Hand-over after the visit to the school supplier

They sell teaching kits and want a new one: a building kit for a motorised rack lift. Pupils of eight and up build it on a desk, run it, take it apart and use the same pieces for other models. The lesson is how a fast, weak motor becomes a slow, strong lift, so the class must be able to watch the gears turn.

What they need:
- Lifts 100 g through 120 mm, in 4 s or less on fresh cells. Pupils won't always put the load in the middle.
- Stays where it is, loaded, when switched off.
- Platform at least 60 x 95 mm, and no higher than 125 mm above the desk at its lowest, so that small hands can load it.
- The built lift, with its wiring, stands in a storage bay 140 wide, 140 deep and 320 mm high.
- No more than 350 g with cells.
- Runs at 3 V from ordinary AA cells (IEC LR6), which the schools stock. No more than 1.2 W while lifting. Cells change without tools.
- One hand control: up, stop, down. Nothing to program.
- Pupils will hold it on at both ends of the travel and put cells in backwards. Neither may do harm.
- Pupils build it and take it apart by hand, without tools, lesson after lesson.
- Dry classrooms. Short runs with pauses. Toy safety rules for the age group apply.

Volume is 20,000 kits a year. It is a middle-priced kit and cost matters: schools buy by the class set.

The maker is a plastics moulder with a small hand-assembly bench. They have no automatic assembly, and their toolroom wants moulds with side-moving cores kept to a handful.

# The design

**What the lift has to overcome**

I estimate the climbing part at 117 g. With the 100 g load, 0.217 kg x 9.81 = 2.13 N. The load sits 50 mm in front of the rack and the carriage's own weight about 30, and the guides stand in two rows 40 mm apart. Each row carries about (0.98 x 50 + 1.15 x 30) / 40 = 2.1 N. Sideways guidance and the push of the teeth add about 2.2 N of contact. At a dry friction of 0.25 that makes (4.2 + 2.2) x 0.25 = 1.6 N, so a centred load needs 3.7 N. A load on a front corner presses harder on the guides; I estimate 4.7 N, still to be tested.

**What climbs and what stays**

A fixed motor could push a moving rack. A 150 mm rack that moves 120 mm has only 30 mm of height common to both ends of the stroke, so the gearbox would have to sit there, halfway up. The platform sweeps past the front, so the gearbox and its gears would be hidden behind. I fix the rack and let the gear motor climb, in view under the platform.

The battery box could climb too. Its cells alone weigh 46 g, or 0.45 N, nearly half the margin left with a corner load. It hangs on a side frame pegged into the base, and the price is a lead that must follow the stroke.

**A grid that a child can pin together**

The building pieces lie on a 10 mm cubic grid, with beams 9.8 square and 7.3 bores. An 8 mm grid with the same walls leaves a 5.3 bore. The springs in its pins would be about 1.0 deep and 3.5 long instead of 2.0 and 5.5. That halves their stiffness and so their grip, and raises the strain at the same bead to about 2.5%. With the same number of holes, a 12 mm grid makes the mast alone 336 mm tall, too high for the bay.

Pins are acetal crosses. Two stiff arms, 7.28 across, locate the pieces. Two slit arms are springs with beads that click out behind the bore. A bead bends its spring by 0.2 over about 5.5 mm: 1.5 x 2.04 x 0.2 / 5.5² = 2% strain, which suits acetal. A collar leaves 0.2 between neighbouring faces.

Beams, plates and frames are ABS rings between thin walls, pocketed from both faces to a 1.2 web. That saves weight, avoids thick spots that sink, and lets each mould open in a straight line.

**Mast, guides and platform**

The mast is two identical U-frames, 13 holes high, with two stacked connectors and a short beam joining each pair of legs. It reaches 290 mm, more than the stroke asks, but one tool makes both halves. A small plate, 29.8 wide, runs in the 30.2 opening. Blue beams lie in front of both legs and yellow beams behind the right one, leaving a 10.2 slot for a 9.8 leg. Behind the left leg stands the rack's carrier.

The platform is the base plate again, turned a quarter. A load on its corner hangs 20 mm outside the base's side edge: 0.98 N x 20 = 20 N mm. The climbing weight alone resists with 1.15 N x 35 = 40 N mm.

**Keeping the teeth together**

The rack and pinion are module 1 and 8 wide, and the pinion has 20 teeth. At the motor's peak the rack takes 15.2 N, so a tooth root sees about 15.2 / (8 x 1 x 0.32) = 6 MPa. The teeth push apart with 15.2 x tan 20° = 5.5 N. A five-hole beam, the shoe, runs on the carrier's far side with 0.2 play and holds them in mesh. It is also the stop: it lands on a spacer at the bottom and meets a tie at the top. At either end the pinion's axis is still 15 mm inside the rack.

**From 8,000 rpm to 53 mm/s**

A size 130 motor gives 0.6 mN m rated. The crown stage is 9:30, followed by 9:37, 11:35 and 10:36, in all 157:1. At 60% efficiency, 0.6 x 157 x 0.6 / 10 mm = 5.7 N, against 3.7 N centred and 4.7 N on a corner. Without the last stage only 1.6 N remain, less than the weight. A worm at the same ratio and about one third efficiency gives 3.1 N and cannot lift even a centred load.

The three spur pairs each have 46 teeth, so all share one centre distance of 11.4 and two axes. Acetal and PA6 alternate along the train. The worst tooth is on the last pinion: 152 mN m / 9 mm = 17 N, and 17 / (4 x 0.5 x 0.3) = 28 MPa, at stall only.

The case and lid are clear polycarbonate, so the gears show. Six snaps close them; each bends 0.45 over 6.7 mm, about 2% strain. A tongue on the lid holds down the motor's front boss and keeps its pinion in the crown gear. A cross-shaped shaft carries the torque through the mast to the rack pinion, and its outer end runs in the backing plate.

**Cells, switch and lead**

Two AA cells feed a centre-off slide switch that reverses the motor. A stall draws 3 V / 3.95 ohm = 0.76 A, and would heat the motor with 0.76² x 3 = 1.7 W for as long as a pupil holds the switch. A resettable fuse, a 3.2 x 1.6 chip soldered under the switch board beside the plus terminal, holds 0.25 A and opens from 0.5 A. Below that, no more than 0.5² x 3 = 0.75 W stays in the motor. Plastic lips stand 0.6 in front of each plus contact, so a cell's pip reaches it and a flat end doesn't.

The lead has two 1.4 mm cores, with a crimped stop inside each housing to take a tug. Its slack loop lies under the platform.

**Making it**

At this volume all plastic pieces are injection moulded, 26 shapes in all. Only the gearbox case, rack, battery tray and battery cover need slides. Contacts are stamped brass, the cell springs are coiled steel, the switch board is etched FR4, and the output spindle is headed steel wire. Motor, switch, fuse, gear pin, capacitor, grommet, lead stops, lead, screws and cells are bought.

**Bench first, then the classroom**

The bench snaps the gear motor together, solders the switch board and screws the battery cap down over it. Pupils stand the lower mast, rack and side frame on the base. They set the carriage in from the front, close it from behind, add the upper mast and top tie, and plug on the battery box. The cover slides 5 mm and lifts off for new cells. The gear motor is not meant to be opened.

**Check against the brief**

- 100 g: 5.7 N rated against 3.7 N centred, met by calculation as to force; at 0.26 A it already draws more than the 0.25 A that the fuse is sure to hold. Corner load: to be tested. At 4.7 N it draws about 0.3 A, and at a friction of 0.35, which ABS on ABS can reach, it would need about 6 N, above the rating; the guides then need a slicker plastic or rows further apart. Before release the fuse must be shown to carry centred and corner lifts one after another and still cut a stall, on fresh cells and on half-used ones; failing that, the fuse or the gearing must change.
- 120 mm stroke: met, the stops allow 120.5; the lead over that stroke is to be tested.
- Time, at most 4 s: at 0.26 A the motor keeps 2.0 V of its unloaded 2.7 V, so about 39 mm/s and 3.1 s with a centred load. Met by calculation on fresh cells with the fuse at 0.55 ohm. At the motor's rating, 0.35 A, it is about 32 mm/s and 3.8 s, but 0.3 ohm more uses up the rest, and such a fuse gains resistance in soldering and after trips. Not shown until the sum is done with the fuse's highest resistance; if that gives more than 4 s, a fuse of lower resistance is needed.
- Holding when off: there is no brake. Motor drag of about 0.24 mN m x 157 / 10 mm = 3.8 N against 2.13 N. To be tested at standstill.
- Platform: 69.8 x 109.8 against 60 x 95, lowest top face at 110 mm against 125. Met.
- Bay: 119 x 123 x 290 with the lead as laid, against 140 x 140 x 320. Met.
- Mass: estimated at 265 to 290 g against 350. To be weighed.
- Power: 0.35 A x 3 V = 1.05 W at the motor's rating, against 1.2 W. Met by calculation up to that load.
- AA cells at 3 V, changed without tools; up, stop and down on one switch; visible gears: met.
- Stall and reversed cells: the lips cover reversed cells. A stall is covered only once the fuse has been shown to cut it. Heating and toy safety: to be tested.
- Building by hand: no tools needed. Push and pull forces and wear: to be tested.
- Side-moving cores: four moulds. Met.
- Cost: not costed; 26 moulded shapes are a large tooling bill. Tooling, parts and bench time per kit must be worked out before release.

The weak spots are of my own making and still open. Pins depend on bores and arms tuned to hundredths, and ordinary moulding scatter will make some tight; the stiff arms need more than their 0.02 of play. The pegs on the frames, the rack and the battery tray are ABS and see the same 2% strain as acetal, so they will wear out first; they need a lower bead or a tougher plastic. The platform stands on two pegs in one line, so its front edge will give under a corner load until a second row of pegs carries it. The lead's slack must be tried over the full stroke.

design.py (build123d, millimetres) builds the pieces and their assembly, and ends with product, the parts list, where each made piece names the folder of its shop programs. Its other words: bodies: what moves as one, the first standing still; joins: how the copies of a body hold; joints: a tree, each at 0 in the pose drawn; holds_by: the pair that keeps a setting, or hand, or load; flexible: thin and springy; stops: copies that meet at the end of a range; couples: gears, screws, belts and cables; cables: drawn only; order: each copy with the way it comes from, and how far; show: about six seconds of the product at work; carries: the load of its use; yearly: how many are made in a year; spec: the ratings, loads, sizes and flows of such a product; drives: what moves each axis; tools: tool points with their payload. Part 1 of 2:

FILE: design.py
"""Motorised rack lift, built from a pin-together teaching kit. A gear motor climbs a fixed rack and carries the platform up the mast."""

from functools import cache
from math import acos, cos, degrees, pi, radians, sqrt, tan

from build123d import *


# ---------------------------------------------------------------- kit system
PITCH = 10
PLAY = 0.2  # between neighbouring pieces
SECTION = PITCH - PLAY  # width and thickness of every beam
DRAFT, KIT_DRAFT = 0.75, 1.5  # housings; beams, frames and plates
BORE = 7.3  # straight, where the pins grip
MOUTH = 7.85  # leaves the thinnest wall that fills
MOUTH_RIM, MOUTH_FLOOR = 8.4, 7.75
MOUTH_DEPTH = 1.8
LEAD_IN = 0.3
KIT_WALL = 1
RING_D = 10.1  # neighbouring rings run into each other
WEB = 1.2  # between the pockets of the two faces
POCKET_TIP = 1.1  # taken off each sharp corner of a pocket so that its core has no knife edge
PLATE_HOLES = (7, 11)
SMALL_PLATE_HOLES = (3, 5)
PLATE_CORNER_R = 0.5
FRAME_HOLES = 5
MAST_FRAME_HOLES = 13
SIDE_FRAME_HOLES = 7
LEG_END_R = 2.5
ARM = 2  # thickness of the arms of every cross
PIN_D = BORE - 0.02  # pins and pegs slip into the bore
COLLAR = MOUTH_FLOOR - 0.05
SEAT = PLAY / 2 + MOUTH_DEPTH  # from the joint between two layers to the floor of a mouth
CATCH_W, CATCH_L = 0.1, 0.15  # the cone at each end of a bore, on which a bead seats
PEG = 8.8  # from the joint between two layers to a peg's tip
PEG_TIP = 0.4
SLIT, SLIT_ROOT = 0.6, 2.7  # part two arms of each peg from its core, as springs of about 40 N/mm
GRIP, PAD, PAD_RAMP = 0.09, 5.5, 1  # from PAD on, the springs are this much wider than the bore, and press on it
BEAD, BEAD_LAND = 0.2, 0.05  # on each spring, above the bore: about 10 N click a peg in and 15 N pull it out
RAMP_L, RAMP_H = 0.7, 0.25  # leads the guides over the splice
LAND = 2.8  # straight length of a peg that is drawn along its axis
HEAD_D, HEAD_H = 9.2, 1.2
SHAFT_D, SHAFT_L = BORE - PLAY, 42  # length
SHAFT_COLLAR = 20  # from its rear end
SOCKET_PLAY = 0.1

# ---------------------------------------------------------------- rack and pinion
PRESSURE_ANGLE = 20
MODULE = 1
BACKLASH = 0.2
PINION_TEETH = 20
PINION_R = MODULE * PINION_TEETH / 2
PINION_HUB, PINION_RIM, PINION_WEB, PINION_CHAMFER = 10.6, 14.6, 1.6, 0.7
FACE = 8
RACK_HOLES = 15
RACK_TEETH = 48
RACK_PEGS = (-7, -3, -2, 2, 3, 7)  # holes from its middle
RACK_BACK = 2  # stands this far off its carrier
RACK_SPINE = 1.4  # a rib along its back lies on the carrier
RACK_LINE = 5  # pitch line, from the carrier

# ---------------------------------------------------------------- gearbox: origin on the output axis at the rear face, Y up, Z to the front
CASE_W, CASE_LOW, CASE_HIGH, CASE_R = 24.6, -17, 61.5, 2
CASE_WALL = 1.5
CASE_BACK = PLAY / 2
CASE_FLOOR = CASE_BACK + CASE_WALL
CASE_RIM, LID_FACE, BOSS_FACE = 24, 28, 3 * PITCH - PLAY / 2
LID_INSIDE = LID_FACE - CASE_WALL
MOUNTS = (2 * PITCH, 4 * PITCH)  # sockets in front, pegs behind
SNAPS = (-10.5, 19.5, 49.5)
SNAP_W, SNAP_T, SNAP_X, SNAP_CATCH, SNAP_TIP, SNAP_BARB = 4, 1.1, 10.6, 19.8, 18, 0.6
SNAP_NOTCH, SNAP_GROOVE = 6, 0.3
CATCH_PLAY = 0.15  # behind a square barb and round a guide, so that it always goes in
LIP_W, LIP_H = 12, 1.5
GEAR_MODULE, GEAR_BACKLASH, GEAR_SHIFT = 0.5, 0.1, 0.3
MOTOR_TEETH, CROWN_TEETH = 9, 30
STAGES = ((9, 37), (11, 35), (10, 36))  # pinion and wheel: crown to second, second to third, third to output
GEAR_CLOSING = 0.1  # under load the gears part by the play in their bores
GEAR_CENTRES = GEAR_MODULE * sum(STAGES[0]) / 2 - GEAR_CLOSING
GEAR_PIN_D, GEAR_PIN_L, DOWEL_CHAMFER = 2, 24, 0.2
GEAR_PIN_BOSS, GEAR_PIN_PLAY = 4.4, 0.05
SPINDLE_D, SPINDLE_L, SPINDLE_KNURL = 2.5, 18, 4.5
GEAR_PLAY, END_PLAY, KNURL_GRIP = 0.15, 0.2, 0.08
HUB_D, HUB_BOSS, HUB_FLANGE, HUB_CORE = 9.8, 5.2, 11.6, 7.4
SLEEVE_D = 12.4
HUB_END, HUB_THRUST, HUB_SHOULDER, HUB_SOCKET = -3.8, 2.6, 3.8, 6
SPINDLE_Z = HUB_END + HUB_SOCKET + 1
CROWN_Z, CROWN_BACK, CROWN_ROOT, CROWN_TIP = 4, 4.9, 6.2, 7.3
CROWN_IN, CROWN_OUT = 7.35, 8.35
CROWN_THRUST = CROWN_Z - END_PLAY / 4  # the mesh presses the crown onto this boss
SECOND_Z, SECOND_FACE = 8.4, 2.2
THIRD_Z, THIRD_FACE = 12.9, 2
OUTPUT_Z, OUTPUT_FACE, OUTPUT_SOCKET = 15.7, 4, 7.5
OUTPUT_FRONT = OUTPUT_Z + OUTPUT_FACE
OUTPUT_HUB, OUTPUT_RIM, OUTPUT_WEB = 10.6, 14, 1.6  # cored from behind
MOTOR_Y, MOTOR_Z = 25, 9.2  # middle of the can's front
MOTOR_PINION_L, MOTOR_END_PLAY = 5, 0.3
RIB = 1.2
CRADLE_H, REAR_CRADLE_H = 12, 7.6  # the rear one stays under the motor's terminals
KEEPER_W = 3  # a tongue of the lid closes the front cradle over the motor's boss
GROMMET_Y = 54

# small brushed DC motor 130
DC_MOTOR_D, DC_MOTOR_FLATS, DC_MOTOR_BODY, DC_MOTOR_CAP, DC_MOTOR_TABS = 20.1, 15.1, 25, 5, 3
DC_MOTOR_SHAFT, DC_MOTOR_SHAFT_L, DC_MOTOR_BOSS, DC_MOTOR_BOSS_H, DC_MOTOR_TAB_X = 2, 9, 6.1, 1.6, 6.6
DC_MOTOR_REAR_BOSS, DC_MOTOR_REAR_BOSS_H = 10, 2.3
SOCKET_FLOORS = (BOSS_FACE - PITCH - RIB, MOTOR_Z + DC_MOTOR_FLATS / 2)
MOTOR_RPM, MOTOR_STALL, MOTOR_RATED, EFFICIENCY = 8000, 0.0022, 0.0006, 0.6  # N m at the motor; efficiency of the gearing
MOTOR_OHMS, MOTOR_IDLE_A, LIFTING_A = 3, 0.1, 0.25
CAPACITOR_D, CAPACITOR_T, CAPACITOR_WIRE, CAPACITOR_RISE = 4, 2.2, 0.5, 4.5
GROMMET_HOLE, GROMMET_BORE, GROMMET_D, GROMMET_LIP = 5, 3, 8, 1.5
FERRULE_D, FERRULE_L = 5, 2
FERRULE_Z = LID_INSIDE - GROMMET_LIP - FERRULE_L

# ---------------------------------------------------------------- battery box: origin under the middle of the seam, Y up, Z outward
BOX_W, BOX_H, BOX_HALF, BOX_R, BOX_EDGE = 35.5, 73.5, 9, 8, 1.2
BOX_WALL = 1.5
BOX_INSIDE = BOX_HALF - BOX_WALL
BOX_STAND_OFF, BOX_LIFT = 1.5, 1.6  # from the side frame, and above the base
BOX_PEGS = (1.5 * PITCH - BOX_LIFT, 5.5 * PITCH - BOX_LIFT)
CAP_Y, SEAM = 58, 0.1
WINDOW_W, WINDOW_H, SWITCH_Y = 11.4, 4.8, 65.5
GRIP_RIBS, GRIP_RIB_Y, GRIP_RIB_STEP, GRIP_RIB_L, GRIP_RIB_W, GRIP_RIB_H = 6, 45, 2.7, 12, 1, 0.35
CELL_D, CELL_L, CELL_NUB_D, CELL_NUB_H, CELL_X = 14.3, 50.3, 5.1, 1.2, 7.6  # IEC LR6
CELL_ROOM, CELL_CRADLES, CELL_CRADLE_TOP = 14.7, (16, 44), -3
MARK_L, MARK_W, MARK_DEPTH, MARK_Y = 4, 1, 0.3, (10, 50)  # plus and minus in the floor under each cell
STRIP, STRIP_R, CONTACT_W, CONTACT_H, CONTACT_R = 0.4, 0.4, 8.4, 5.8, 0.8
BUTTON_D, BUTTON_H = 2.4, 0.5  # embossed in each contact: it meets a cell's pip, or centres a spring
SPRING_D, SPRING_WIRE, SPRING_COILS, SPRING_FREE, SPRING_FITTED = 5.5, 0.5, 3, 7, 3.8
LINK_Y = BOX_WALL + SEAM + RIB  # faces that the contacts lie on
PARTITION_Y = LINK_Y + 2 * STRIP + BUTTON_H + SPRING_FITTED + CELL_L
LINK_L = 2 * CELL_X + CONTACT_W
GROOVE, GROOVE_LIP, LIP_GAP = 0.5, 1, 6.2  # the lips stand 0.6 before the button: the shortest pip of IEC LR6 (1.0) reaches it, a flat end doesn't
NIB_W, NIB_H, NIB_WINDOW = 3, 2, 1.4  # the link bows past this nib and snaps under it
NIB_Z = CONTACT_H / 2 + PLAY / 2
TAIL_W, TAIL_L = 2, 4
TONGUE_W, TONGUE_T, TONGUE_ROOT, TONGUE_CATCH, TONGUE_TIP, TONGUE_BARB = 6, 1, 53, 61, 62.2, 0.45
COVER_SLIDE = 5  # frees the tongue and the toe
TONGUE_RAMP = TONGUE_CATCH - TONGUE_BARB - SEAM / 2  # foot of the 45 degree ramp that draws the cover shut and lets it go
TOE_W, TOE_Z, TOE_T = 6, 3, 1.4
TAB_L, TAB_H = 5, 2  # keep the cover in line with the cap
SCREW_D, SCREW_L, SCREW_HEAD_D, SCREW_HEAD_H = 2.2, 9.5, 4.2, 1.8
SCREWS = ((-12.2, 62.4), (12.2, 67.2))  # the first leaves room for the lead
SCREW_PILOT, SCREW_CLEAR, SCREW_BOSS, SCREW_WELL, SCREW_SEAT = 1.75, 2.4, 4.6, 4.6, -5
BOARD_W, BOARD_LOW, BOARD_HIGH, BOARD_T, BOARD_R = 30.6, 59.6, 71.6, 1.6, 1
BOARD_Z = -(CONTACT_H + STRIP) / 2 - STRIP_R  # its underside lies on the terminals' tails
BOARD_TOP = BOARD_Z + BOARD_T
SWITCH_HOLE, LEAD_HOLE = 1.1, 0.6
SWITCH_L, SWITCH_W, SWITCH_H, SWITCH_STEP = 16, 6.6, 7, 3
SWITCH_PINS = [(x, y) for y in (-1.65, 1.65) for x in (-4, 0, 4)]
SLIDER_W, SLIDER_H, SLIDER_OUT = 4.5, 3.3, 4.5
LEAD_D, LEAD_X, LEAD_Z, LEAD_STEP = 1.4, -10.6, 1.6, 1.5
LEAD_FLARE, LEAD_BEND = 0.8, 3 * LEAD_D  # the exit is rounded
LEAD_STOP_Y = BOX_H - BOX_WALL - PLAY / 2 - FERRULE_L
LEAD_PAD_Y = round(LEAD_STOP_Y - sqrt(LEAD_BEND**2 - (LEAD_BEND - LEAD_Z + BOARD_TOP) ** 2), 1)
VOLTS, LINE_OHMS = 3, 0.4  # cells, contacts and lead
FUSE_HOLD_A, FUSE_OHMS = 0.25, 0.55
FUSE_L, FUSE_W, FUSE_T, FUSE_X, FUSE_Y = 3.2, 1.6, 0.6, -3, 61.6  # between the plus terminal's tail and the switch's pins

# ---------------------------------------------------------------- places on the grid: column, row, level
FRONT, MAST, REAR, OUTER = 2, 3, 4, 5  # rows
LEG, CARRIER, TIE, SIDE = 2, -2, -3, 3  # columns
OUTPUT_LEVEL, LOWER, MIDDLE, UPPER, DECK = 3, 5, 7, 9, 10
SPLICE = (14, 15)
MAST_TOP, CROSS_LEVEL, TIE_LEVEL, RACK_LEVEL = 28, 24, 23, 9
TRAVEL = (CROSS_LEVEL - 5 - MIDDLE) * PITCH  # the shoe meets the five-hole tie
LANDING = -PLAY - MOUTH_RIM / 2 * tan(radians(KIT_DRAFT))  # the shoe lands on the rim of a spacer

LEAN = tan(radians(DRAFT))
LOW = (Align.CENTER, Align.CENTER, Align.MIN)
X, Y, Z = Vector(1, 0, 0), Vector(0, 1, 0), Vector(0, 0, 1)


# ================================================================ features that pieces share
def level(z):
    return Plane.XY.offset(z)


def row(count):
    return [(i - (count - 1) / 2) * PITCH for i in range(count)]


def turned(*profile):
    """A solid of revolution about Z through points (radius, z), closed along the axis."""
    with BuildPart() as body:
        with BuildSketch(Plane.XZ):
            with BuildLine():
                Polyline((0, profile[0][1]), *profile, (0, profile[-1][1]), close=True)
            make_face()
        revolve(axis=Axis.Z)
    return body.part


def drafted(outline, height, angle=DRAFT):
    """An outline extruded along Z, narrowing by its draft as it goes."""
    with BuildPart() as body:
        extrude(outline, amount=abs(height), dir=Z * height)
        if angle:
            draft(body.faces().sort_by(Axis.Z)[1:-1], Plane(outline.face().center(), X, Z * height), angle)
    return body.part


def block(x0, x1, y0, y1, z0, z1, angle=DRAFT, r=0):
    """A rectangle at z0 that narrows by its draft toward z1."""
    with BuildSketch(level(z0)) as outline:
        with Locations(((x0 + x1) / 2, (y0 + y1) / 2)):
            Rectangle(abs(x1 - x0), abs(y1 - y0))
        if r:
            fillet(outline.vertices(), r)
    return drafted(outline.sketch, z1 - z0, angle)


def boss(d, z0, z1, angle=DRAFT):
    """A round of diameter d at z0 that narrows by its draft toward z1."""
    return turned((d / 2, z0), (d / 2 - abs(z1 - z0) * tan(radians(angle)), z1))


def cross(span, arm):
    with BuildSketch() as section:
        Rectangle(span, arm)
        Rectangle(arm, span)
    return section.sketch


def arms(span, z0, z1, *profile, angle=0):
    """Two opposite arms of a cross, along span (X or Y) and from z0 to z1, their edges turned to the profile."""
    x, y = (PITCH / 2, ARM / 2) if span == X else (ARM / 2, PITCH / 2)
    with BuildPart() as pair:
        add(block(-x, x, -y, y, z0, z1, angle))
        add(turned(*profile), mode=Mode.INTERSECT)
    return pair.part


def slits(end, angle=0):
    """The room between the two springs of a peg, in which its stiff arms stand."""
    return block(-ARM / 2 - SLIT, ARM / 2 + SLIT, -ARM / 2, ARM / 2, SLIT_ROOT, end, -angle)


@cache
def peg(root, angle=0, shoulder=COLLAR):
    """A cross peg along +Z, which enters the next layer at z = 0. Its shoulder seats in the mouth and its stiff arms, along Y, locate it.
    The arms along X are springs: they press on the bore, and their beads click out onto the cone at its far end."""
    r, pad, bead, lean = PIN_D / 2, (BORE + GRIP) / 2, BORE / 2 + BEAD, tan(radians(angle))
    foot, crest = (PITCH - SEAT - CATCH_L + (radius - BORE / 2) * CATCH_L / CATCH_W for radius in (pad, bead))
    neck = [(shoulder / 2 + (root + SEAT) * lean, -root), (shoulder / 2, SEAT), (r, SEAT)] if shoulder > PIN_D else [(r + (root + SEAT) * lean, -root), (r, SEAT)]
    land, ramp = SEAT + LEAD_IN + LAND, PAD - PAD_RAMP
    with BuildPart() as body:
        add(arms(Y, -root, PEG, *neck, (r, land), (r - (PEG - PEG_TIP - land) * lean, PEG - PEG_TIP), (r - PEG_TIP, PEG), angle=angle))
        if not angle:  # parted lengthwise, so the stiff arms take their draft toward their edges
            with BuildSketch(level(-root)):
                Polygon(*((side * (ARM / 2 - abs(y) * LEAN), side * y) for side in (1, -1) for y in (-PITCH / 2, 0, PITCH / 2)), align=None)
            extrude(amount=root + PEG, mode=Mode.INTERSECT)
        with BuildPart():
            add(arms(X, -root, PEG, *neck, (r - (ramp - SEAT) * lean, ramp), (pad, PAD), (pad - (foot - PAD) * lean, foot), (bead, crest), (bead, crest + BEAD_LAND), (BORE / 2, PEG), angle=angle))
            add(slits(PEG, angle), mode=Mode.SUBTRACT)
    return body.part


def mouth(face, way):
    """Profile of a hole from its face inward: a bevelled rim, the mouth, and the lead-in to the bore."""
    profile = [(MOUTH_RIM / 2, 0), (MOUTH / 2, LEAD_IN), (MOUTH_FLOOR / 2, MOUTH_DEPTH), (BORE / 2 + CATCH_W, MOUTH_DEPTH), (BORE / 2, MOUTH_DEPTH + CATCH_L)]
    return [(r, face + way * z) for r, z in profile]


@cache
def kit_hole():
    return turned(*mouth(-SECTION / 2, 1), *mouth(SECTION / 2, -1)[::-1])


def cross_socket(z0, z1):
    """Slides on the cross shaft and is keyed by its arms."""
    with BuildPart() as socket:
        with BuildSketch(level(z0)):
            add(cross(PITCH, ARM + SOCKET_PLAY))
            Circle((SHAFT_D + SOCKET_PLAY) / 2, mode=Mode.INTERSECT)
        extrude(amount=z1 - z0)
    return socket.part


def lead_in(d, face, way):
    return turned((d / 2 + LEAD_IN, face), (d / 2 - LEAD_IN, face + way * 2 * LEAD_IN))


def socket_lead_in(face, way):
    return turned((ARM + LEAD_IN, face), (ARM - 2 * LEAD_IN, face + way * 3 * LEAD_IN))


def perforated(outline, inner, holes):
    """Rings between thin walls, pocketed from both faces down to a middle web."""
    with BuildSketch(level(SECTION / 2)) as pockets:
        add(inner)
        with Locations(*holes):
            Circle(RING_D / 2, mode=Mode.SUBTRACT)
    cores = [drafted(f.chamfer_2d(POCKET_TIP, POCKET_TIP, cusps(f)), (WEB - SECTION) / 2, KIT_DRAFT) for f in pockets.sketch.faces() if f.area > 2]
    with BuildPart() as body:
        add([drafted(outline, way * SECTION / 2, KIT_DRAFT) for way in (-1, 1)])
        add(cores + [core.mirror(Plane.XY) for core in cores] + [Pos(hole) * kit_hole() for hole in holes], clean=False, mode=Mode.SUBTRACT)
    return body.part


def cusps(face):
    """The corners of a pocket where a ring runs into a wall or another ring."""
    ends = [(e @ t, e % t * (1 - 2 * t)) for e in face.edges() for t in (0, 1)]
    return [v for v in face.vertices() if Vector.get_angle(*(way for end, way in ends if (end - Vector(v)).length < 1e-4)) < 60]


def gear(module, teeth, backlash, shift=0.0, addendum=1.0):
    """Involute outline with a tooth on +X."""
    angle, r = radians(PRESSURE_ANGLE), module * teeth / 2
    base, root, top = r * cos(angle), r + module * (shift - 1.25), r + module * (shift + addendum)
    start = max(base, root)

    def flank(radius, side):
        here = acos(min(base / radius, 1))
        half = (module * (pi / 2 + 2 * shift * tan(angle)) - backlash / 2) / (2 * r) + tan(angle) - angle - tan(here) + here
        return Vector(radius, 0).rotate(Axis.Z, side * degrees(half))

    with BuildLine() as tooth:
        for side in (-1, 1):
            ThreePointArc(*(flank(radius, side) for radius in (start, (start + top) / 2, top)))
            if root < base:
                Line(flank(root, side), flank(base, side))
        ThreePointArc(flank(top, -1), (top, 0), flank(top, 1))
        ThreePointArc(flank(root, 1), Vector(root, 0).rotate(Axis.Z, 180 / teeth), flank(root, -1).rotate(Axis.Z, 360 / teeth))
    outline = Face(Wire([edge.rotate(Axis.Z, 360 * i / teeth) for i in range(teeth) for edge in tooth.edges()]))
    return outline if outline.normal_at().Z > 0 else -outline


def small_gear(teeth, z0, z1, tooth=0):
    """Teeth of the gearbox, one of them at the angle tooth: pinions are shifted out and topped, wheels are shifted in."""
    shift, addendum = (GEAR_SHIFT, 0.8) if teeth < 17 else (-GEAR_SHIFT, 1)
    with BuildPart() as wheel:
        extrude(level(z0) * Rot(0, 0, tooth) * gear(GEAR_MODULE, teeth, GEAR_BACKLASH, shift, addendum), amount=z1 - z0)
    return wheel.part


def lower_gear(teeth, z0, z1):
    """On the output axis, with a tooth toward the gear pin."""
    return small_gear(teeth, z0, z1, 90)


def upper_gear(teeth, z0, z1):
    """On the gear pin, with a gap toward the output axis."""
    return small_gear(teeth, z0, z1, 180 / teeth - 90)


def bore(d, z0, z1, through=True):
    """A hole with a lead-in at z0, and at z1 too if it goes through."""
    way, lead = (1 if z1 > z0 else -1), min(LEAD_IN, d / 10)
    far = [(d / 2, z1 - way * lead), (d / 2 + lead, z1)] if through else [(d / 2, z1)]
    return turned((d / 2 + lead, z0), (d / 2, z0 + way * lead), *far)


# ================================================================ kit pieces
def grid_plate(holes, corner):
    size = [n * PITCH - PLAY for n in holes]
    with BuildSketch() as outline:
        RectangleRounded(*size, corner)
    with BuildSketch() as inner:
        Rectangle(*(s - 2 * KIT_WALL - PLAY for s in size))
        if corner > KIT_WALL:
            fillet(inner.vertices(), corner - KIT_WALL)
    return perforated(outline.sketch, inner.sketch, [(x, y) for x in row(holes[0]) for y in row(holes[1])])


def make_plate():
    return grid_plate(PLATE_HOLES, PLATE_CORNER_R)


def make_small_plate():
    return grid_plate(SMALL_PLATE_HOLES, SECTION / 2)


def beam(count):
    with BuildSketch() as outline:
        SlotCenterToCenter((count - 1) * PITCH, SECTION)
    with BuildSketch() as inner:
        Rectangle((count - 1) * PITCH, SECTION - 2 * KIT_WALL)
    return perforated(outline.sketch, inner.sketch, [(x, 0) for x in row(count)])


def make_beam_3():
    return beam(3)


def make_beam_5():
    return beam(5)


def make_beam_11():
    return beam(11)


def frame(count):
    """A U with its bar along X, its legs along +Y, and a peg on the end of each leg."""
    leg_x, end = row(FRAME_HOLES)[-1], (count - 1) * PITCH
    with BuildSketch() as outline:
        with Locations((0, end / 2)):
            Rectangle(2 * leg_x + SECTION, end + SECTION)
        fillet(outline.vertices().group_by(Axis.Y)[0], SECTION / 2)
        with Locations((0, end / 2 + SECTION)):
            Rectangle(2 * leg_x - SECTION, end + SECTION, mode=Mode.SUBTRACT)
        fillet(outline.vertices().group_by(Axis.Y)[-1], LEG_END_R)
    with BuildSketch() as inner:
        Rectangle(2 * leg_x, SECTION - 2 * KIT_WALL)
        with Locations((-leg_x, end / 2), (leg_x, end / 2)):
            Rectangle(SECTION - 2 * KIT_WALL, end)
    holes = [(x, 0) for x in row(FRAME_HOLES)] + [(x, i * PITCH) for x in (-leg_x, leg_x) for i in range(1, count)]
    with BuildPart() as body:
        add(perforated(outline.sketch, inner.sketch, holes))
        with Locations(*(Plane((x, end + PITCH / 2, 0), X, Y).location for x in (-leg_x, leg_x))):
            add(peg(KIT_WALL / 2))
        with BuildSketch(Plane.YZ):
            with Locations((end + SECTION / 2, SECTION / 2)):
                Polygon((-RAMP_L, 0), (0, -RAMP_H), (0, 0), align=None)
            mirror(about=Plane.XZ)
        extrude(amount=leg_x + SECTION, both=True, mode=Mode.SUBTRACT)
    return body.part


def make_mast_frame():
    return frame(MAST_FRAME_HOLES)


def make_side_frame():
    return frame(SIDE_FRAME_HOLES)


def make_spacer():
    with BuildPart() as spacer:
        add([boss(SECTION, 0, way * SECTION / 2, KIT_DRAFT) for way in (-1, 1)])
        add(kit_hole(), mode=Mode.SUBTRACT)
    return spacer.part


def make_connector():
    """A tube along Z with a peg along +X."""
    with BuildPart() as connector:
        add(make_spacer())
        with Locations(Plane((PITCH / 2, 0, 0), Y, X).location):
            add(peg(PITCH / 2 - 2))
        add(kit_hole(), mode=Mode.SUBTRACT)
    return connector.part


def collared_pin(layers):
    """One layer below z = 0 and the others above. Its collar lies in both mouths and keeps their faces apart."""
    reach = (layers - 2) * PITCH
    with BuildPart() as pin:
        add([peg(0, shoulder=PIN_D).mirror(Plane.XY), Pos(0, 0, reach) * peg(reach, shoulder=PIN_D)])
        Cylinder(COLLAR / 2, 2 * SEAT)
    return pin.part


def make_pin():
    return collared_pin(2)


def make_long_pin():
    return collared_pin(3)


def make_stud():
    with BuildPart() as stud:
        add(peg(0, shoulder=PIN_D))
        with BuildSketch(level(PLAY / 2)):
            Circle(HEAD_D / 2)
        extrude(amount=-HEAD_H)
        fillet(stud.edges().group_by(Axis.Z)[0], HEAD_H / 2)
    return stud.part


def make_cross_shaft():
    """It bottoms in the gearbox's hub and runs in the backing plate. The pinion is shut in between that plate and its collar."""
    r = SHAFT_D / 2
    with BuildPart() as shaft:
        add([arms(span, 0, SHAFT_L, (r - PEG_TIP, 0), (r, PEG_TIP), (r, SHAFT_L - PEG_TIP), (r - PEG_TIP, SHAFT_L)) for span in (X, Y)])
        with Locations((0, 0, SHAFT_COLLAR)):
            Cylinder(HEAD_D / 2, HEAD_H, align=LOW)
    return shaft.part


def rack_pegs():
    """Their stiff arms lie along the rack."""
    return [Plane((i * PITCH, 0, 0), Y, -Z).location for i in RACK_PEGS]


def make_rack():
    """Along X, teeth to +Z, the carrier's layer ending at z = 0."""
    length, slope = RACK_HOLES * PITCH - PLAY, tan(radians(PRESSURE_ANGLE))
    root, top, half = RACK_LINE - 1.25 * MODULE, RACK_LINE + MODULE, (pi * MODULE - BACKLASH) / 4
    with BuildPart() as rack:
        add(block(-length / 2, length / 2, -FACE / 2, FACE / 2, RACK_BACK, top))
        with BuildSketch(Plane.XZ):
            with Locations((0, (root + top) / 2)), GridLocations(pi * MODULE, 1, RACK_TEETH + 1, 1):
                Trapezoid(2 * (pi * MODULE / 2 - half + MODULE * slope), top - root, 90 - PRESSURE_ANGLE, rotation=180)
        extrude(amount=FACE, both=True, mode=Mode.SUBTRACT)
        add(block(PLAY - length / 2, length / 2 - PLAY, -RACK_SPINE / 2, RACK_SPINE / 2, RACK_BACK, -PLAY / 2))
        with Locations(*rack_pegs()):
            add(peg(RACK_BACK, DRAFT, shoulder=PIN_D))
    return rack.part


def make_pinion():
    top = PINION_R + MODULE
    with BuildPart() as pinion:
        extrude(gear(MODULE, PINION_TEETH, BACKLASH), amount=FACE / 2, both=True)
        add(turned((top - PINION_CHAMFER, -FACE / 2), (top + PINION_CHAMFER, 2 * PINION_CHAMFER - FACE / 2), (top + PINION_CHAMFER, FACE / 2 - 2 * PINION_CHAMFER), (top - PINION_CHAMFER, FACE / 2)), mode=Mode.INTERSECT)
        for way in (-1, 1):
            add(boss(PINION_RIM, way * FACE / 2, way * PINION_WEB / 2), mode=Mode.SUBTRACT)
            add(boss(PINION_HUB, 0, way * SECTION / 2))
        add(cross_socket(-SECTION / 2, SECTION / 2), mode=Mode.SUBTRACT)
        add([socket_lead_in(way * SECTION / 2, -way) for way in (-1, 1)], mode=Mode.SUBTRACT)
    return pinion.part


# ================================================================ gearbox
def case_block(inset, z):
    """The gearbox's outline, inset, from the rim to z."""
    return block(inset - CASE_W / 2, CASE_W / 2 - inset, CASE_LOW + inset, CASE_HIGH - inset, CASE_RIM, z, r=max(CASE_R - inset, 0.5))


def snap_windows(reach):
    return [block(side * (SNAP_X - 1), side * reach, y - SNAP_W / 2 - PLAY, y + SNAP_W / 2 + PLAY, SNAP_TIP - PLAY, SNAP_CATCH + CATCH_PLAY, 0) for side in (-1, 1) for y in SNAPS]


def cradle(y0, y1, height, d):
    """A rib across the case with a notch for one of the motor's bosses."""
    r, wide = (d + PLAY / 2) / 2, (CASE_W - CASE_WALL) / 2
    with BuildPart() as rib:
        add(block(-wide, wide, y0, y1, CASE_FLOOR, height))
        with BuildSketch(Plane.XZ.offset(-y0)):
            with Locations((0, MOTOR_Z)):
                Circle(r)
                if height > MOTOR_Z:
                    Trapezoid(2 * r + 4 * LEAD_IN, height - MOTOR_Z, 90 - degrees(2 * LEAD_IN / (height - MOTOR_Z)), rotation=180, align=(Align.CENTER, Align.MAX))
        extrude(amount=y0 - y1, mode=Mode.SUBTRACT)
    return rib.part


def case_pegs():
    return [Plane((0, y, 0), X, -Z).location for y in MOUNTS]


def make_gearbox_case():
    with BuildPart() as case:
        add(case_block(0, CASE_BACK))
        add(case_block(CASE_WALL, CASE_FLOOR), mode=Mode.SUBTRACT)
        add(cradle(MOTOR_Y - RIB - PLAY, MOTOR_Y, CRADLE_H, DC_MOTOR_BOSS))
        add(cradle(MOTOR_Y + DC_MOTOR_BODY + MOTOR_END_PLAY, MOTOR_Y + DC_MOTOR_BODY + MOTOR_END_PLAY + RIB + PLAY, REAR_CRADLE_H, DC_MOTOR_REAR_BOSS))
        add(boss(SLEEVE_D, CASE_FLOOR, HUB_THRUST - END_PLAY))
        add(bore(HUB_D + PLAY, CASE_BACK, HUB_THRUST - END_PLAY), mode=Mode.SUBTRACT)
        with Locations((0, GEAR_CENTRES)):
            add(boss(GEAR_PIN_BOSS, CASE_FLOOR, CROWN_THRUST))
            add(bore(GEAR_PIN_D + GEAR_PIN_PLAY, CROWN_THRUST, CASE_FLOOR, False), mode=Mode.SUBTRACT)
        with Locations(*case_pegs()):
            add(peg(CASE_BACK, DRAFT))
        for side in (-1, 1):  # a shallow channel runs down the wall at each snap
            for y in SNAPS:
                add(block(side * (CASE_W / 2 - SNAP_GROOVE - SNAP_TIP * LEAN), side * CASE_W, y - SNAP_NOTCH / 2, y + SNAP_NOTCH / 2, CASE_BACK, CASE_RIM), mode=Mode.SUBTRACT)
        add(snap_windows(CASE_W), mode=Mode.SUBTRACT)
    return case.part


def snap_notches(z0):
    return [block(side * SNAP_X, side * CASE_W, y - SNAP_NOTCH / 2, y + SNAP_NOTCH / 2, LID_FACE, z0) for side in (-1, 1) for y in SNAPS]


def make_gearbox_lid():
    with BuildPart() as lid:
        add(case_block(0, LID_FACE))
        add(case_block(CASE_WALL, LID_INSIDE), mode=Mode.SUBTRACT)
        add(snap_notches(CASE_RIM), mode=Mode.SUBTRACT)
        for side in (-1, 1):
            for y in SNAPS:
                root = SNAP_X + (LID_FACE - LID_INSIDE) * LEAN
                with BuildPart() as snap:
                    with BuildSketch(Plane.XZ.offset(-y)):
                        with BuildLine():
                            outline = [(SNAP_X - SNAP_T - PLAY, LID_INSIDE), (root, LID_INSIDE), (SNAP_X + (LID_FACE - SNAP_CATCH) * LEAN, SNAP_CATCH), (SNAP_X + SNAP_BARB, SNAP_CATCH), (SNAP_X + SNAP_BARB - PLAY / 4, SNAP_CATCH - 0.4), (SNAP_X - PLAY, SNAP_TIP), (SNAP_X - SNAP_T, SNAP_TIP)]
                            Polyline(*((side * x, z) for x, z in outline), close=True)
                        make_face()
                    extrude(amount=SNAP_W, both=True)
                    add(block(-CASE_W, CASE_W, y - SNAP_W / 2, y + SNAP_W / 2, LID_INSIDE, SNAP_TIP), mode=Mode.INTERSECT)
        for end, way in ((CASE_LOW, 1), (CASE_HIGH, -1)):  # lips that locate it in the case
            add(block(-LIP_W / 2, LIP_W / 2, end + way * (CASE_WALL + PLAY / 2), end + way * (CASE_WALL + RIB), CASE_RIM, CASE_RIM - LIP_H))
            add(block(-LIP_W / 2, LIP_W / 2, end + way * CASE_WALL / 2, end + way * (CASE_WALL + RIB + PLAY / 4), LID_INSIDE, CASE_RIM))
        add(boss(SLEEVE_D + PLAY, LID_INSIDE, OUTPUT_FRONT + END_PLAY))
        add([boss(HUB_D + PLAY, OUTPUT_FRONT + END_PLAY, LID_FACE), lead_in(HUB_D + PLAY, OUTPUT_FRONT + END_PLAY, 1)], mode=Mode.SUBTRACT)
        with Locations((0, GEAR_CENTRES)):
            add(boss(GEAR_PIN_BOSS, LID_INSIDE, OUTPUT_FRONT + 2 * END_PLAY))
            start, end = OUTPUT_FRONT + 2 * END_PLAY, CASE_FLOOR + GEAR_PIN_L + END_PLAY
            wide = GEAR_PIN_D + GEAR_PIN_PLAY / 2 + 2 * (end - start) * LEAN
            add([boss(wide, start, end), lead_in(wide, start, 1)], mode=Mode.SUBTRACT)
        for y, floor in zip(MOUNTS, SOCKET_FLOORS):  # the upper socket's floor holds the motor down
            with Locations((0, y)):
                add([boss(PITCH + PLAY, LID_FACE, BOSS_FACE), boss(PITCH + PLAY, LID_INSIDE, floor)])
                add([turned(*mouth(BOSS_FACE, -1)), boss(BORE, BOSS_FACE - MOUTH_DEPTH - CATCH_L, floor + RIB)], mode=Mode.SUBTRACT)
        # a tongue under the lower socket bears on the motor's front boss, and keeps its pinion in the crown gear
        add(block(-KEEPER_W / 2, KEEPER_W / 2, MOTOR_Y - DC_MOTOR_BOSS_H, MOTOR_Y - MOTOR_END_PLAY, SOCKET_FLOORS[0], MOTOR_Z + DC_MOTOR_BOSS / 2))
        with Locations((0, GROMMET_Y, LID_INSIDE)):
            Cylinder(GROMMET_HOLE / 2, CASE_WALL, align=LOW, mode=Mode.SUBTRACT)
    return lid.part


def make_motor_pinion():
    with BuildPart() as pinion:
        add(small_gear(MOTOR_TEETH, 0, MOTOR_PINION_L))
        add(bore(DC_MOTOR_SHAFT - KNURL_GRIP, 0, MOTOR_PINION_L), mode=Mode.SUBTRACT)
    return pinion.part


@cache
def crown_gap():
    """One gap of the face gear, on +Y. At each radius it is the rack that rolls on the motor pinion there."""
    angle, r = radians(PRESSURE_ANGLE), GEAR_MODULE * MOTOR_TEETH / 2
    with BuildPart() as gap:
        for radius in (CROWN_IN - 0.1, (CROWN_IN + CROWN_OUT) / 2, CROWN_OUT + 0.1):
            rolling = radius * MOTOR_TEETH / CROWN_TEETH
            here = acos(r * cos(angle) / rolling)
            half = rolling * (GEAR_MODULE * (pi / 2 + 2 * GEAR_SHIFT * tan(angle)) / (2 * r) + tan(angle) - angle - tan(here) + here) + GEAR_BACKLASH / 2
            widths = [(half + (z - MOTOR_Z + rolling) * tan(here), z) for z in (CROWN_ROOT, CROWN_TIP)]
            with BuildSketch(Plane.XZ.offset(-radius)):
                with BuildLine():
                    Polyline(*widths, *((-x, z) for x, z in widths[::-1]), close=True)
                make_face()
        loft()
    return gap.part


def make_crown_gear():
    with BuildPart() as crown:
        add(turned((GEAR_PIN_BOSS / 2, CROWN_Z), (GEAR_PIN_BOSS / 2, CROWN_BACK), (CROWN_OUT, CROWN_BACK), (CROWN_OUT, CROWN_TIP), (CROWN_IN, CROWN_TIP), (CROWN_IN, CROWN_ROOT)))
        with PolarLocations(0, CROWN_TEETH):
            add(crown_gap(), mode=Mode.SUBTRACT)
        add(upper_gear(STAGES[0][0], CROWN_ROOT, THIRD_Z - END_PLAY))
        add(bore(GEAR_PIN_D + GEAR_PLAY, CROWN_Z, THIRD_Z - END_PLAY), mode=Mode.SUBTRACT)
    return crown.part


def make_second_gear():
    with BuildPart() as second:
        add(lower_gear(STAGES[0][1], SECOND_Z, SECOND_Z + SECOND_FACE))
        add(lower_gear(STAGES[1][0], SECOND_Z + SECOND_FACE, OUTPUT_Z - END_PLAY))
        add(bore(SPINDLE_D + GEAR_PLAY, SECOND_Z, OUTPUT_Z - END_PLAY), mode=Mode.SUBTRACT)
    return second.part


def make_third_gear():
    with BuildPart() as third:
        add(upper_gear(STAGES[1][1], THIRD_Z, THIRD_Z + THIRD_FACE))
        add(upper_gear(STAGES[2][0], THIRD_Z + THIRD_FACE, OUTPUT_FRONT + END_PLAY))
        add(bore(GEAR_PIN_D + GEAR_PLAY, THIRD_Z, OUTPUT_FRONT + END_PLAY), mode=Mode.SUBTRACT)
    return third.part


def make_output_gear():
    spindle_end = SPINDLE_Z + SPINDLE_L
    with BuildPart() as output:
        add(lower_gear(STAGES[2][1], OUTPUT_Z, OUTPUT_FRONT))
        add(boss(HUB_D, OUTPUT_FRONT, BOSS_FACE))
        chamfer(output.edges().group_by(Axis.Z)[-1], LEAD_IN)
        add(boss(OUTPUT_RIM, OUTPUT_Z, OUTPUT_FRONT - OUTPUT_WEB), mode=Mode.SUBTRACT)
        add(boss(OUTPUT_HUB, OUTPUT_FRONT - OUTPUT_WEB, OUTPUT_Z))
        add(boss(HUB_CORE, OUTPUT_Z, spindle_end), mode=Mode.SUBTRACT)  # cored round the spindle's boss
        add(boss(HUB_BOSS, spindle_end, OUTPUT_Z))
        add(bore(SPINDLE_D - KNURL_GRIP, OUTPUT_Z, spindle_end, False), mode=Mode.SUBTRACT)
        add([cross_socket(BOSS_FACE - OUTPUT_SOCKET, BOSS_FACE), socket_lead_in(BOSS_FACE, -1)], mode=Mode.SUBTRACT)
    return output.part


def make_output_hub():
    with BuildPart() as hub:
        add(turned((HUB_D / 2 - LEAD_IN, HUB_END), (HUB_D / 2 - PLAY / 4, HUB_END + LEAD_IN), (HUB_D / 2, CASE_BACK), (HUB_D / 2, HUB_THRUST), (HUB_FLANGE / 2, HUB_THRUST), (HUB_FLANGE / 2, HUB_SHOULDER)))
        add(boss(HUB_BOSS, HUB_SHOULDER, SECOND_Z - END_PLAY))
        add(bore(SPINDLE_D - KNURL_GRIP, SECOND_Z - END_PLAY, SPINDLE_Z, False), mode=Mode.SUBTRACT)
        add([cross_socket(HUB_END, HUB_END + HUB_SOCKET), socket_lead_in(HUB_END, 1)], mode=Mode.SUBTRACT)
    return hub.part


def dowel(d, length):
    with BuildPart() as pin:
        Cylinder(d / 2, length, align=LOW)
        chamfer(pin.edges().filter_by(GeomType.CIRCLE), DOWEL_CHAMFER)
    return pin.part


def make_output_spindle():  # knurled at both ends
    return dowel(SPINDLE_D, SPINDLE_L)


def make_gear_pin():
    return dowel(GEAR_PIN_D, GEAR_PIN_L)


def make_motor():
    top = Align.CENTER, Align.CENTER, Align.MAX
    with BuildPart() as motor:
        for inset, z, length in ((0, 0, DC_MOTOR_BODY - DC_MOTOR_CAP), (1, DC_MOTOR_CAP - DC_MOTOR_BODY, DC_MOTOR_CAP)):  # can, end cap
            with BuildSketch(level(z)):
                Circle((DC_MOTOR_D - inset) / 2)
                Rectangle(DC_MOTOR_D + 1, DC_MOTOR_FLATS - inset, mode=Mode.INTERSECT)
            extrude(amount=-length)
        fillet(motor.faces().sort_by(Axis.Z)[-1].edges(), 0.9)
        Cylinder(DC_MOTOR_BOSS / 2, DC_MOTOR_BOSS_H, align=LOW)
        Cylinder(DC_MOTOR_SHAFT / 2 + 0.02, 2 * DC_MOTOR_BOSS_H + 2, mode=Mode.SUBTRACT)
        with Locations((0, 0, -DC_MOTOR_BODY)):
            Cylinder(DC_MOTOR_REAR_BOSS / 2, DC_MOTOR_REAR_BOSS_H, align=top)  # rear bearing
        with Locations((-DC_MOTOR_TAB_X, 0, -DC_MOTOR_BODY), (DC_MOTOR_TAB_X, 0, -DC_MOTOR_BODY)):
            Box(0.4, 2, DC_MOTOR_TABS, align=top)  # terminals
    return motor.part


def make_motor_shaft():
    with BuildPart() as shaft:
        with Locations((0, 0, -DC_MOTOR_BOSS_H - 0.9)):
            Cylinder(DC_MOTOR_SHAFT / 2, DC_MOTOR_SHAFT_L + DC_MOTOR_BOSS_H + 0.9, align=LOW)
        chamfer(shaft.edges().group_by(Axis.Z)[-1], 0.2)
    return shaft.part


def make_capacitor():
    """A ceramic disc whose legs are spread to the motor's terminals, which they meet at y = 0."""
    reach = DC_MOTOR_TAB_X - 0.2 - CAPACITOR_WIRE / 2
    with BuildPart() as capacitor:
        with Locations((0, CAPACITOR_RISE)):
            Cylinder(CAPACITOR_D / 2, CAPACITOR_T)
        fillet(capacitor.edges().filter_by(GeomType.CIRCLE), 0.8)
        for side in (-1, 1):
            with BuildLine() as leg:
                FilletPolyline((side * reach, -1), (side * reach, CAPACITOR_RISE), (side, CAPACITOR_RISE), radius=1.5)
            with BuildSketch(Plane(leg.line @ 0, z_dir=leg.line % 0)):
                Circle(CAPACITOR_WIRE / 2)
            sweep(path=leg.line)
    return capacitor.part


def make_grommet():
    with BuildPart() as grommet:
        add(turned((GROMMET_D / 2, -GROMMET_LIP), (GROMMET_D / 2, 0), (GROMMET_HOLE / 2, 0), (GROMMET_HOLE / 2, CASE_WALL), (GROMMET_D / 2, CASE_WALL), (GROMMET_D / 2, CASE_WALL + GROMMET_LIP)))
        fillet([grommet.edges().group_by(Axis.Z)[i][0] for i in (0, -1)], GROMMET_LIP / 2)
        Cylinder(GROMMET_BORE / 2, PITCH, mode=Mode.SUBTRACT)
    return grommet.part


def make_lead_stop():
    """Crimped on both cores. It bears on the gearbox's grommet, or on the battery box's wall, when the lead is pulled."""
    with BuildPart() as stop:
        Cylinder(FERRULE_D / 2, FERRULE_L, align=LOW)
        Cylinder((LEAD_STEP + LEAD_D) / 2, FERRULE_L, align=LOW, mode=Mode.SUBTRACT)
    return stop.part


# ================================================================ battery box
def box_half(way, inset=0.0):
    """Half of the box's rounded body, or of the room inside it, on one side of the seam."""
    with BuildPart() as half:
        add(block(inset - BOX_W / 2, BOX_W / 2 - inset, inset, BOX_H - inset, 0, way * (BOX_HALF - inset)))
        fillet(half.faces().sort_by(Axis.Z)[-1 if way > 0 else 0].edges().filter_by(Axis.Y), BOX_R - inset)
        if not inset:
            ends = half.faces().sort_by(Axis.Y)
            fillet([e for f in (ends[0], ends[-1]) for e in f.edges() if abs(e.center().Z) > 0.01], BOX_EDGE)
    return half.part


def box_shell(way):
    with BuildPart() as shell:
        add(box_half(way))
        add(box_half(way, BOX_WALL), mode=Mode.SUBTRACT)
    return shell.part


def inside_box(way, inset, *features):
    """Ribs and bosses, trimmed to the box's wall."""
    with BuildPart() as trimmed:
        add(list(features))
        add(box_half(way, inset), mode=Mode.INTERSECT)
    return trimmed.part


def tray_pegs():
    return [Plane((0, y, -BOX_HALF - BOX_STAND_OFF), X, -Z).location for y in BOX_PEGS]


def nib_window():
    """Goes through the floor, under the nib that holds the link."""
    return block(-NIB_W / 2 - 2 * PLAY, NIB_W / 2 + 2 * PLAY, LINK_Y - PLAY, LINK_Y + NIB_WINDOW, -BOX_HALF, NIB_Z)


def polarity_marks():
    with BuildPart() as marks:
        with BuildSketch(level(-BOX_INSIDE)):
            with Locations((-CELL_X, MARK_Y[1]), (CELL_X, MARK_Y[0])):
                add(cross(MARK_L, MARK_W))
            with Locations((-CELL_X, MARK_Y[0]), (CELL_X, MARK_Y[1])):
                Rectangle(MARK_L, MARK_W)
        extrude(amount=-MARK_DEPTH)
    return marks.part


def lead_exit():
    """A bell mouth in the top wall, open toward the seam."""
    r, top = LEAD_STEP, BOX_H
    with BuildSketch(Plane((LEAD_X, 0, LEAD_Z), X, Z)) as half:
        with BuildLine():
            Polyline((r, top - LEAD_FLARE), (r, top - BOX_WALL - 1), (0, top - BOX_WALL - 1), (0, top + 1), (r + LEAD_FLARE, top + 1), (r + LEAD_FLARE, top))
            RadiusArc((r, top - LEAD_FLARE), (r + LEAD_FLARE, top), LEAD_FLARE)
        make_face()
    with BuildPart() as way:
        revolve(half.sketch, Axis((LEAD_X, 0, LEAD_Z), -Y), 180)
        extrude(way.faces().filter_by(Plane.XY), LEAD_Z, dir=-Z)
    return way.part


def make_battery_tray():
    wide, floor, lean = BOX_W / 2, -BOX_HALF, BOX_HALF * LEAN
    walls = [(LINK_Y - RIB, LINK_Y), (PARTITION_Y, PARTITION_Y + RIB)]
    lip, edge, high = GROOVE + GROOVE_LIP + lean, CONTACT_W / 2 + PLAY / 2, CONTACT_H / 2
    with BuildPart() as tray:
        add(box_shell(-1))
        add(polarity_marks(), mode=Mode.SUBTRACT)
        with BuildPart(mode=Mode.PRIVATE) as cradles:
            add([block(-wide, wide, y - RIB / 2, y + RIB / 2, floor, CELL_CRADLE_TOP) for y in CELL_CRADLES])
            with Locations((-CELL_X, BOX_H / 2), (CELL_X, BOX_H / 2)):
                Cylinder(CELL_ROOM / 2, BOX_H, rotation=(90, 0, 0), mode=Mode.SUBTRACT)
        well = SCREW_WELL / 2 + RIB  # bevelled, to clear the solder under the board
        wells = [Pos(screw) * turned((well, floor), (well - lean / 2, BOARD_Z - GROOVE_LIP), (well - lean / 2 - GROOVE_LIP, BOARD_Z)) for screw in SCREWS]
        ledges = [block(x - RIB / 2, x + RIB / 2, 0, LINK_Y + lip, floor, -high) for x in (-LINK_L / 6, LINK_L / 6)]
        tabs = [block(side * (CELL_X + CELL_ROOM / 2), side * wide, PARTITION_Y - TAB_L, PARTITION_Y + RIB / 2, floor, TAB_H) for side in (-1, 1)]
        add(inside_box(-1, BOX_WALL / 2, cradles.part, *ledges, *wells, *tabs, block(-wide, wide, 0, LINK_Y + lean, floor, 0), block(-wide, wide, PARTITION_Y - lean, PARTITION_Y + RIB + lean, floor, 0)))
        add(inside_box(1, BOX_WALL + CATCH_PLAY, *tabs, *(block(-wide, wide, *wall, 0, BOX_HALF) for wall in walls)))  # walls back the contacts; the lower one and the tabs guide the cover
        # grooved posts take both ends of the link and both edges of each terminal
        places = [(side * CELL_X, side, LINK_Y - RIB / 2, LINK_Y + lip) for side in (-1, 1)]
        places += [(side * CELL_X, way, PARTITION_Y - lip, PARTITION_Y + RIB / 2) for side in (-1, 1) for way in (-1, 1)]
        posts = [block(x + way * (LIP_GAP / 2 - lean), x + way * (edge + GROOVE_LIP + lean), y0, y1, floor, high) for x, way, y0, y1 in places]
        add([inside_box(-1, BOX_WALL / 2, *posts), inside_box(1, BOX_WALL, *posts)])
        add(block(-CELL_X - edge, CELL_X + edge, LINK_Y, LINK_Y + GROOVE, -high, high, -DRAFT), mode=Mode.SUBTRACT)
        for x in (-CELL_X, CELL_X):  # the terminals' grooves, and slots for their tails
            add(block(x - edge, x + edge, PARTITION_Y - GROOVE, PARTITION_Y, -high, high, -DRAFT), mode=Mode.SUBTRACT)
            add(block(x - TAIL_W / 2 - PLAY, x + TAIL_W / 2 + PLAY, PARTITION_Y - 1, PARTITION_Y + RIB + PLAY, BOARD_Z - STRIP - PLAY, BOX_HALF, -DRAFT), mode=Mode.SUBTRACT)
        with BuildSketch(Plane.YZ):
            Polygon((LINK_Y - PLAY, NIB_Z), (LINK_Y + GROOVE, NIB_Z), (LINK_Y + GROOVE, NIB_Z + GROOVE), (LINK_Y - PLAY, NIB_Z + GROOVE + NIB_H), align=None)
        extrude(amount=NIB_W / 2, both=True)
        add(nib_window(), mode=Mode.SUBTRACT)
        add(block(-TONGUE_W / 2 - 2 * PLAY, TONGUE_W / 2 + 2 * PLAY, PARTITION_Y - 1, PARTITION_Y + RIB + 1, BOX_HALF, BOX_INSIDE - TONGUE_T - 1), mode=Mode.SUBTRACT)  # way for the cover's tongue
        add(block(-TOE_W / 2, TOE_W / 2, PLAY, LINK_Y - RIB / 2, TOE_Z, TOE_Z + TOE_T))  # toe that holds the cover's lower end
        with Locations(*SCREWS):
            add([boss(SCREW_WELL + PLAY, floor, SCREW_SEAT), turned((SCREW_CLEAR / 2, SCREW_SEAT), (SCREW_CLEAR / 2, BOARD_Z))], mode=Mode.SUBTRACT)
        with Locations(*tray_pegs()):
            add(peg(BOX_STAND_OFF, DRAFT))
    return tray.part


def toe_slot(reach):
    return block(-TOE_W / 2 - PLAY / 2, TOE_W / 2 + PLAY / 2, -reach, BOX_WALL + 1, TOE_Z - CATCH_PLAY, TOE_Z + TOE_T + PLAY, 0)

def make_battery_cover():
    under = BOX_INSIDE - SEAM / 2
    with BuildPart() as cover:
        add(box_shell(1))
        add(block(-BOX_W, BOX_W, CAP_Y - SEAM, BOX_H + 1, 0, BOX_HALF, -DRAFT), mode=Mode.SUBTRACT)
        with BuildSketch(level(BOX_HALF)):
            with Locations((0, GRIP_RIB_Y)), GridLocations(1, GRIP_RIB_STEP, 1, GRIP_RIBS):
                SlotOverall(GRIP_RIB_L, GRIP_RIB_W)
        extrude(amount=GRIP_RIB_H, taper=30)
        with BuildSketch(Plane.YZ):  # tongue with a barb that clicks into the cap; a thumb on the ribs bows the roof down and frees it
            with BuildLine():
                Polyline((TONGUE_ROOT, BOX_INSIDE), (TONGUE_ROOT + 2, under - TONGUE_T), (TONGUE_TIP, under - TONGUE_T), (TONGUE_TIP, under - 0.1), (TONGUE_CATCH + 0.3, BOX_INSIDE + TONGUE_BARB),
                         (TONGUE_CATCH, BOX_INSIDE + TONGUE_BARB), (TONGUE_RAMP, under), (CAP_Y - 2 * SEAM, under), (CAP_Y - 2 * SEAM, BOX_INSIDE), close=True)
            make_face()
        extrude(amount=TONGUE_W / 2, both=True)
        add(toe_slot(1), mode=Mode.SUBTRACT)
    return cover.part


def barb_recess():
    return block(-TONGUE_W / 2 - PLAY, TONGUE_W / 2 + PLAY, TONGUE_RAMP, TONGUE_TIP, BOX_INSIDE - 1, BOX_INSIDE + TONGUE_BARB + SEAM / 2)


def screw_pilots():
    return [Pos(screw) * bore(SCREW_PILOT, BOARD_TOP, SCREW_SEAT + SCREW_L + 0.7, False) for screw in SCREWS]


def make_battery_cap():
    with BuildPart() as cap:
        add(box_shell(1))
        add(block(-BOX_W, BOX_W, -1, CAP_Y, 0, BOX_HALF, -DRAFT), mode=Mode.SUBTRACT)
        add(block(-WINDOW_W / 2, WINDOW_W / 2, SWITCH_Y - WINDOW_H / 2, SWITCH_Y + WINDOW_H / 2, BOX_HALF, BOX_INSIDE, r=0.3), mode=Mode.SUBTRACT)
        add([barb_recess(), lead_exit()], mode=Mode.SUBTRACT)
        add(inside_box(1, BOX_WALL / 2, *(Pos(screw) * boss(SCREW_BOSS + PLAY, BOX_HALF, 0) for screw in SCREWS)))
        with Locations(*SCREWS):  # the bosses clamp the board
            add(boss(SCREW_BOSS, 0, BOARD_TOP))
        add(screw_pilots(), mode=Mode.SUBTRACT)
    return cap.part


def contact(length, *buttons):
    """A plate on z = 0 with buttons embossed toward +Z."""
    with BuildPart() as plate:
        with BuildSketch():
            RectangleRounded(length, CONTACT_H, CONTACT_R)
        extrude(amount=STRIP)
        for z, mode in ((STRIP, Mode.ADD), (0, Mode.SUBTRACT)):
            with Locations(*((x, 0, z) for x in buttons)):
                Cone(BUTTON_D / 2 + BUTTON_H, BUTTON_D / 2, BUTTON_H, align=LOW, mode=mode)
    return plate.part


def make_cell_link():
    return contact(LINK_L, -CELL_X, CELL_X)


def make_cell_terminal():
    """Its tail leaves the lower edge, passes back through the partition and lies on a pad under the board."""
    with BuildPart() as terminal:
        add(contact(CONTACT_W, 0))
        with BuildLine(Plane.YZ) as path:
            FilletPolyline((-CONTACT_H / 2, STRIP / 2), (BOARD_Z - STRIP / 2, STRIP / 2), (BOARD_Z - STRIP / 2, -TAIL_L), radius=STRIP_R + STRIP / 2)
        with BuildSketch(Plane((0, -CONTACT_H / 2, STRIP / 2), X, Y)):
            Rectangle(TAIL_W, STRIP)
        sweep(path=path.line)
    return terminal.part


def make_cell_spring():
    with BuildPart() as spring:
        Cylinder(SPRING_D / 2, SPRING_FITTED, align=LOW)
        Cylinder(SPRING_D / 2 - SPRING_WIRE, SPRING_FITTED, align=LOW, mode=Mode.SUBTRACT)
    return spring.part


def make_switch_board():
    """Its origin is under the middle of the switch."""
    with BuildPart() as board:
        with BuildSketch():
            with Locations((0, (BOARD_LOW + BOARD_HIGH) / 2 - SWITCH_Y)):
                RectangleRounded(BOARD_W, BOARD_HIGH - BOARD_LOW, BOARD_R)
            with Locations(*SWITCH_PINS):
                Circle(SWITCH_HOLE / 2, mode=Mode.SUBTRACT)
            with Locations((LEAD_X, LEAD_PAD_Y - SWITCH_Y)), GridLocations(LEAD_STEP, 1, 2, 1):
                Circle(LEAD_HOLE / 2, mode=Mode.SUBTRACT)
            with Locations(*((x, y - SWITCH_Y) for x, y in SCREWS)):
                Circle(SCREW_CLEAR / 2, mode=Mode.SUBTRACT)
        extrude(amount=BOARD_T)
    return board.part


def make_fuse():
    """A chip that is soldered under the switch board."""
    with BuildPart() as fuse:
        Box(FUSE_L, FUSE_W, FUSE_T, align=LOW)
    return fuse.part


def make_switch():
    with BuildPart() as switch:
        Box(SWITCH_L, SWITCH_W, SWITCH_H, align=LOW)
        with Locations((0, 0, SWITCH_H)):
            Box(SLIDER_W + 2 * SWITCH_STEP, SLIDER_H + PLAY, 4, mode=Mode.SUBTRACT)
        with Locations(*((x, y, -1.5) for x, y in SWITCH_PINS)):
            Box(0.8, 0.4, 3)
    return switch.part


def make_switch_slider():
    with BuildPart() as slider:
        with Locations((0, 0, SWITCH_H - 1.95)):
            Box(SLIDER_W, SLIDER_H, BOX_HALF + SLIDER_OUT - BOARD_TOP - SWITCH_H + 1.95, align=LOW)
        fillet(slider.faces().sort_by(Axis.Z)[-1].edges(), 0.4)
    return slider.part


def make_cell():
    return turned((CELL_D / 2 - 0.4, 0), (CELL_D / 2, 0.5), (CELL_D / 2, CELL_L - CELL_NUB_H - 0.5), (CELL_D / 2 - 0.4, CELL_L - CELL_NUB_H), (CELL_NUB_D / 2, CELL_L - CELL_NUB_H), (CELL_NUB_D / 2, CELL_L))


def make_screw():
    return turned((0.2, -SCREW_L), (SCREW_D / 2, 0.8 * SCREW_D - SCREW_L), (SCREW_D / 2, 0), (SCREW_HEAD_D / 2, 0), (SCREW_HEAD_D / 2, 1), (1.4, SCREW_HEAD_H))


# ================================================================ places
def at(column, line, height, z=Z, x=X):
    """A place on the grid, with the ways of the piece's own z and x."""
    return Plane((column * PITCH, line * PITCH, height * PITCH + SECTION / 2), x, z).location


def point(place, x=0, y=0, z=0):
    return list((place * Pos(x, y, z)).position)


OUTPUT = at(0, FRONT - 0.5, OUTPUT_LEVEL, -Y)  # the gearbox's origin
GEAR_PIN = OUTPUT * Pos(0, GEAR_CENTRES)
MOTOR = OUTPUT * Plane((0, MOTOR_Y, MOTOR_Z), X, -Y).location
RACK_GAP = (RACK_LEVEL - OUTPUT_LEVEL) * PITCH % (pi * MODULE)  # the nearest gap lies this far above the output axis
MESH = Rot(0, 0, -degrees(RACK_GAP / PINION_R))
BOX = at(SIDE + 0.5, OUTER, 0.5, X, Y) * Pos(0, BOX_LIFT, BOX_STAND_OFF + BOX_HALF)
SWITCH = BOX * Pos(0, SWITCH_Y, BOARD_TOP)
LEAD_LOOP = [  # the free lead: body, place, heading, and the way from its red core to its white one
    ("frame", (52, 40.5, 91), (1, 0.1, 0), (0, 1, -0.4)),
    ("frame", (63.5, 33, 88.5), (0, -1, -0.1), (0.6, 0, -1)),
    ("frame", (49, 16.5, 88), (-1, -0.85, 0.05), (0, 0, -1)),
    ("carriage", (28, -6, 91), (-0.8, -1, 0.1), (0, 0, -1)),
    ("carriage", (2, -33, 96), (-1, -0.2, 0), (0, 0, -1)),  # from here on, slack for the stroke
    ("carriage", (-30, -34, 96), (-1, 0, 0), (0, 0, -1)),
    ("carriage", (-39, -25, 94), (0, 1, -0.1), (0, 0, -1)),
    ("carriage", (-29, -18, 91.5), (1, -0.2, -0.1), (0, -0.5, -1)),
    ("carriage", (-8, -26, 89), (1, 0, 0), (0, -1, 0)),
]


def in_box(x, y, up=1):
    return BOX * Plane((x, y, 0), -X * up, Y * up).location
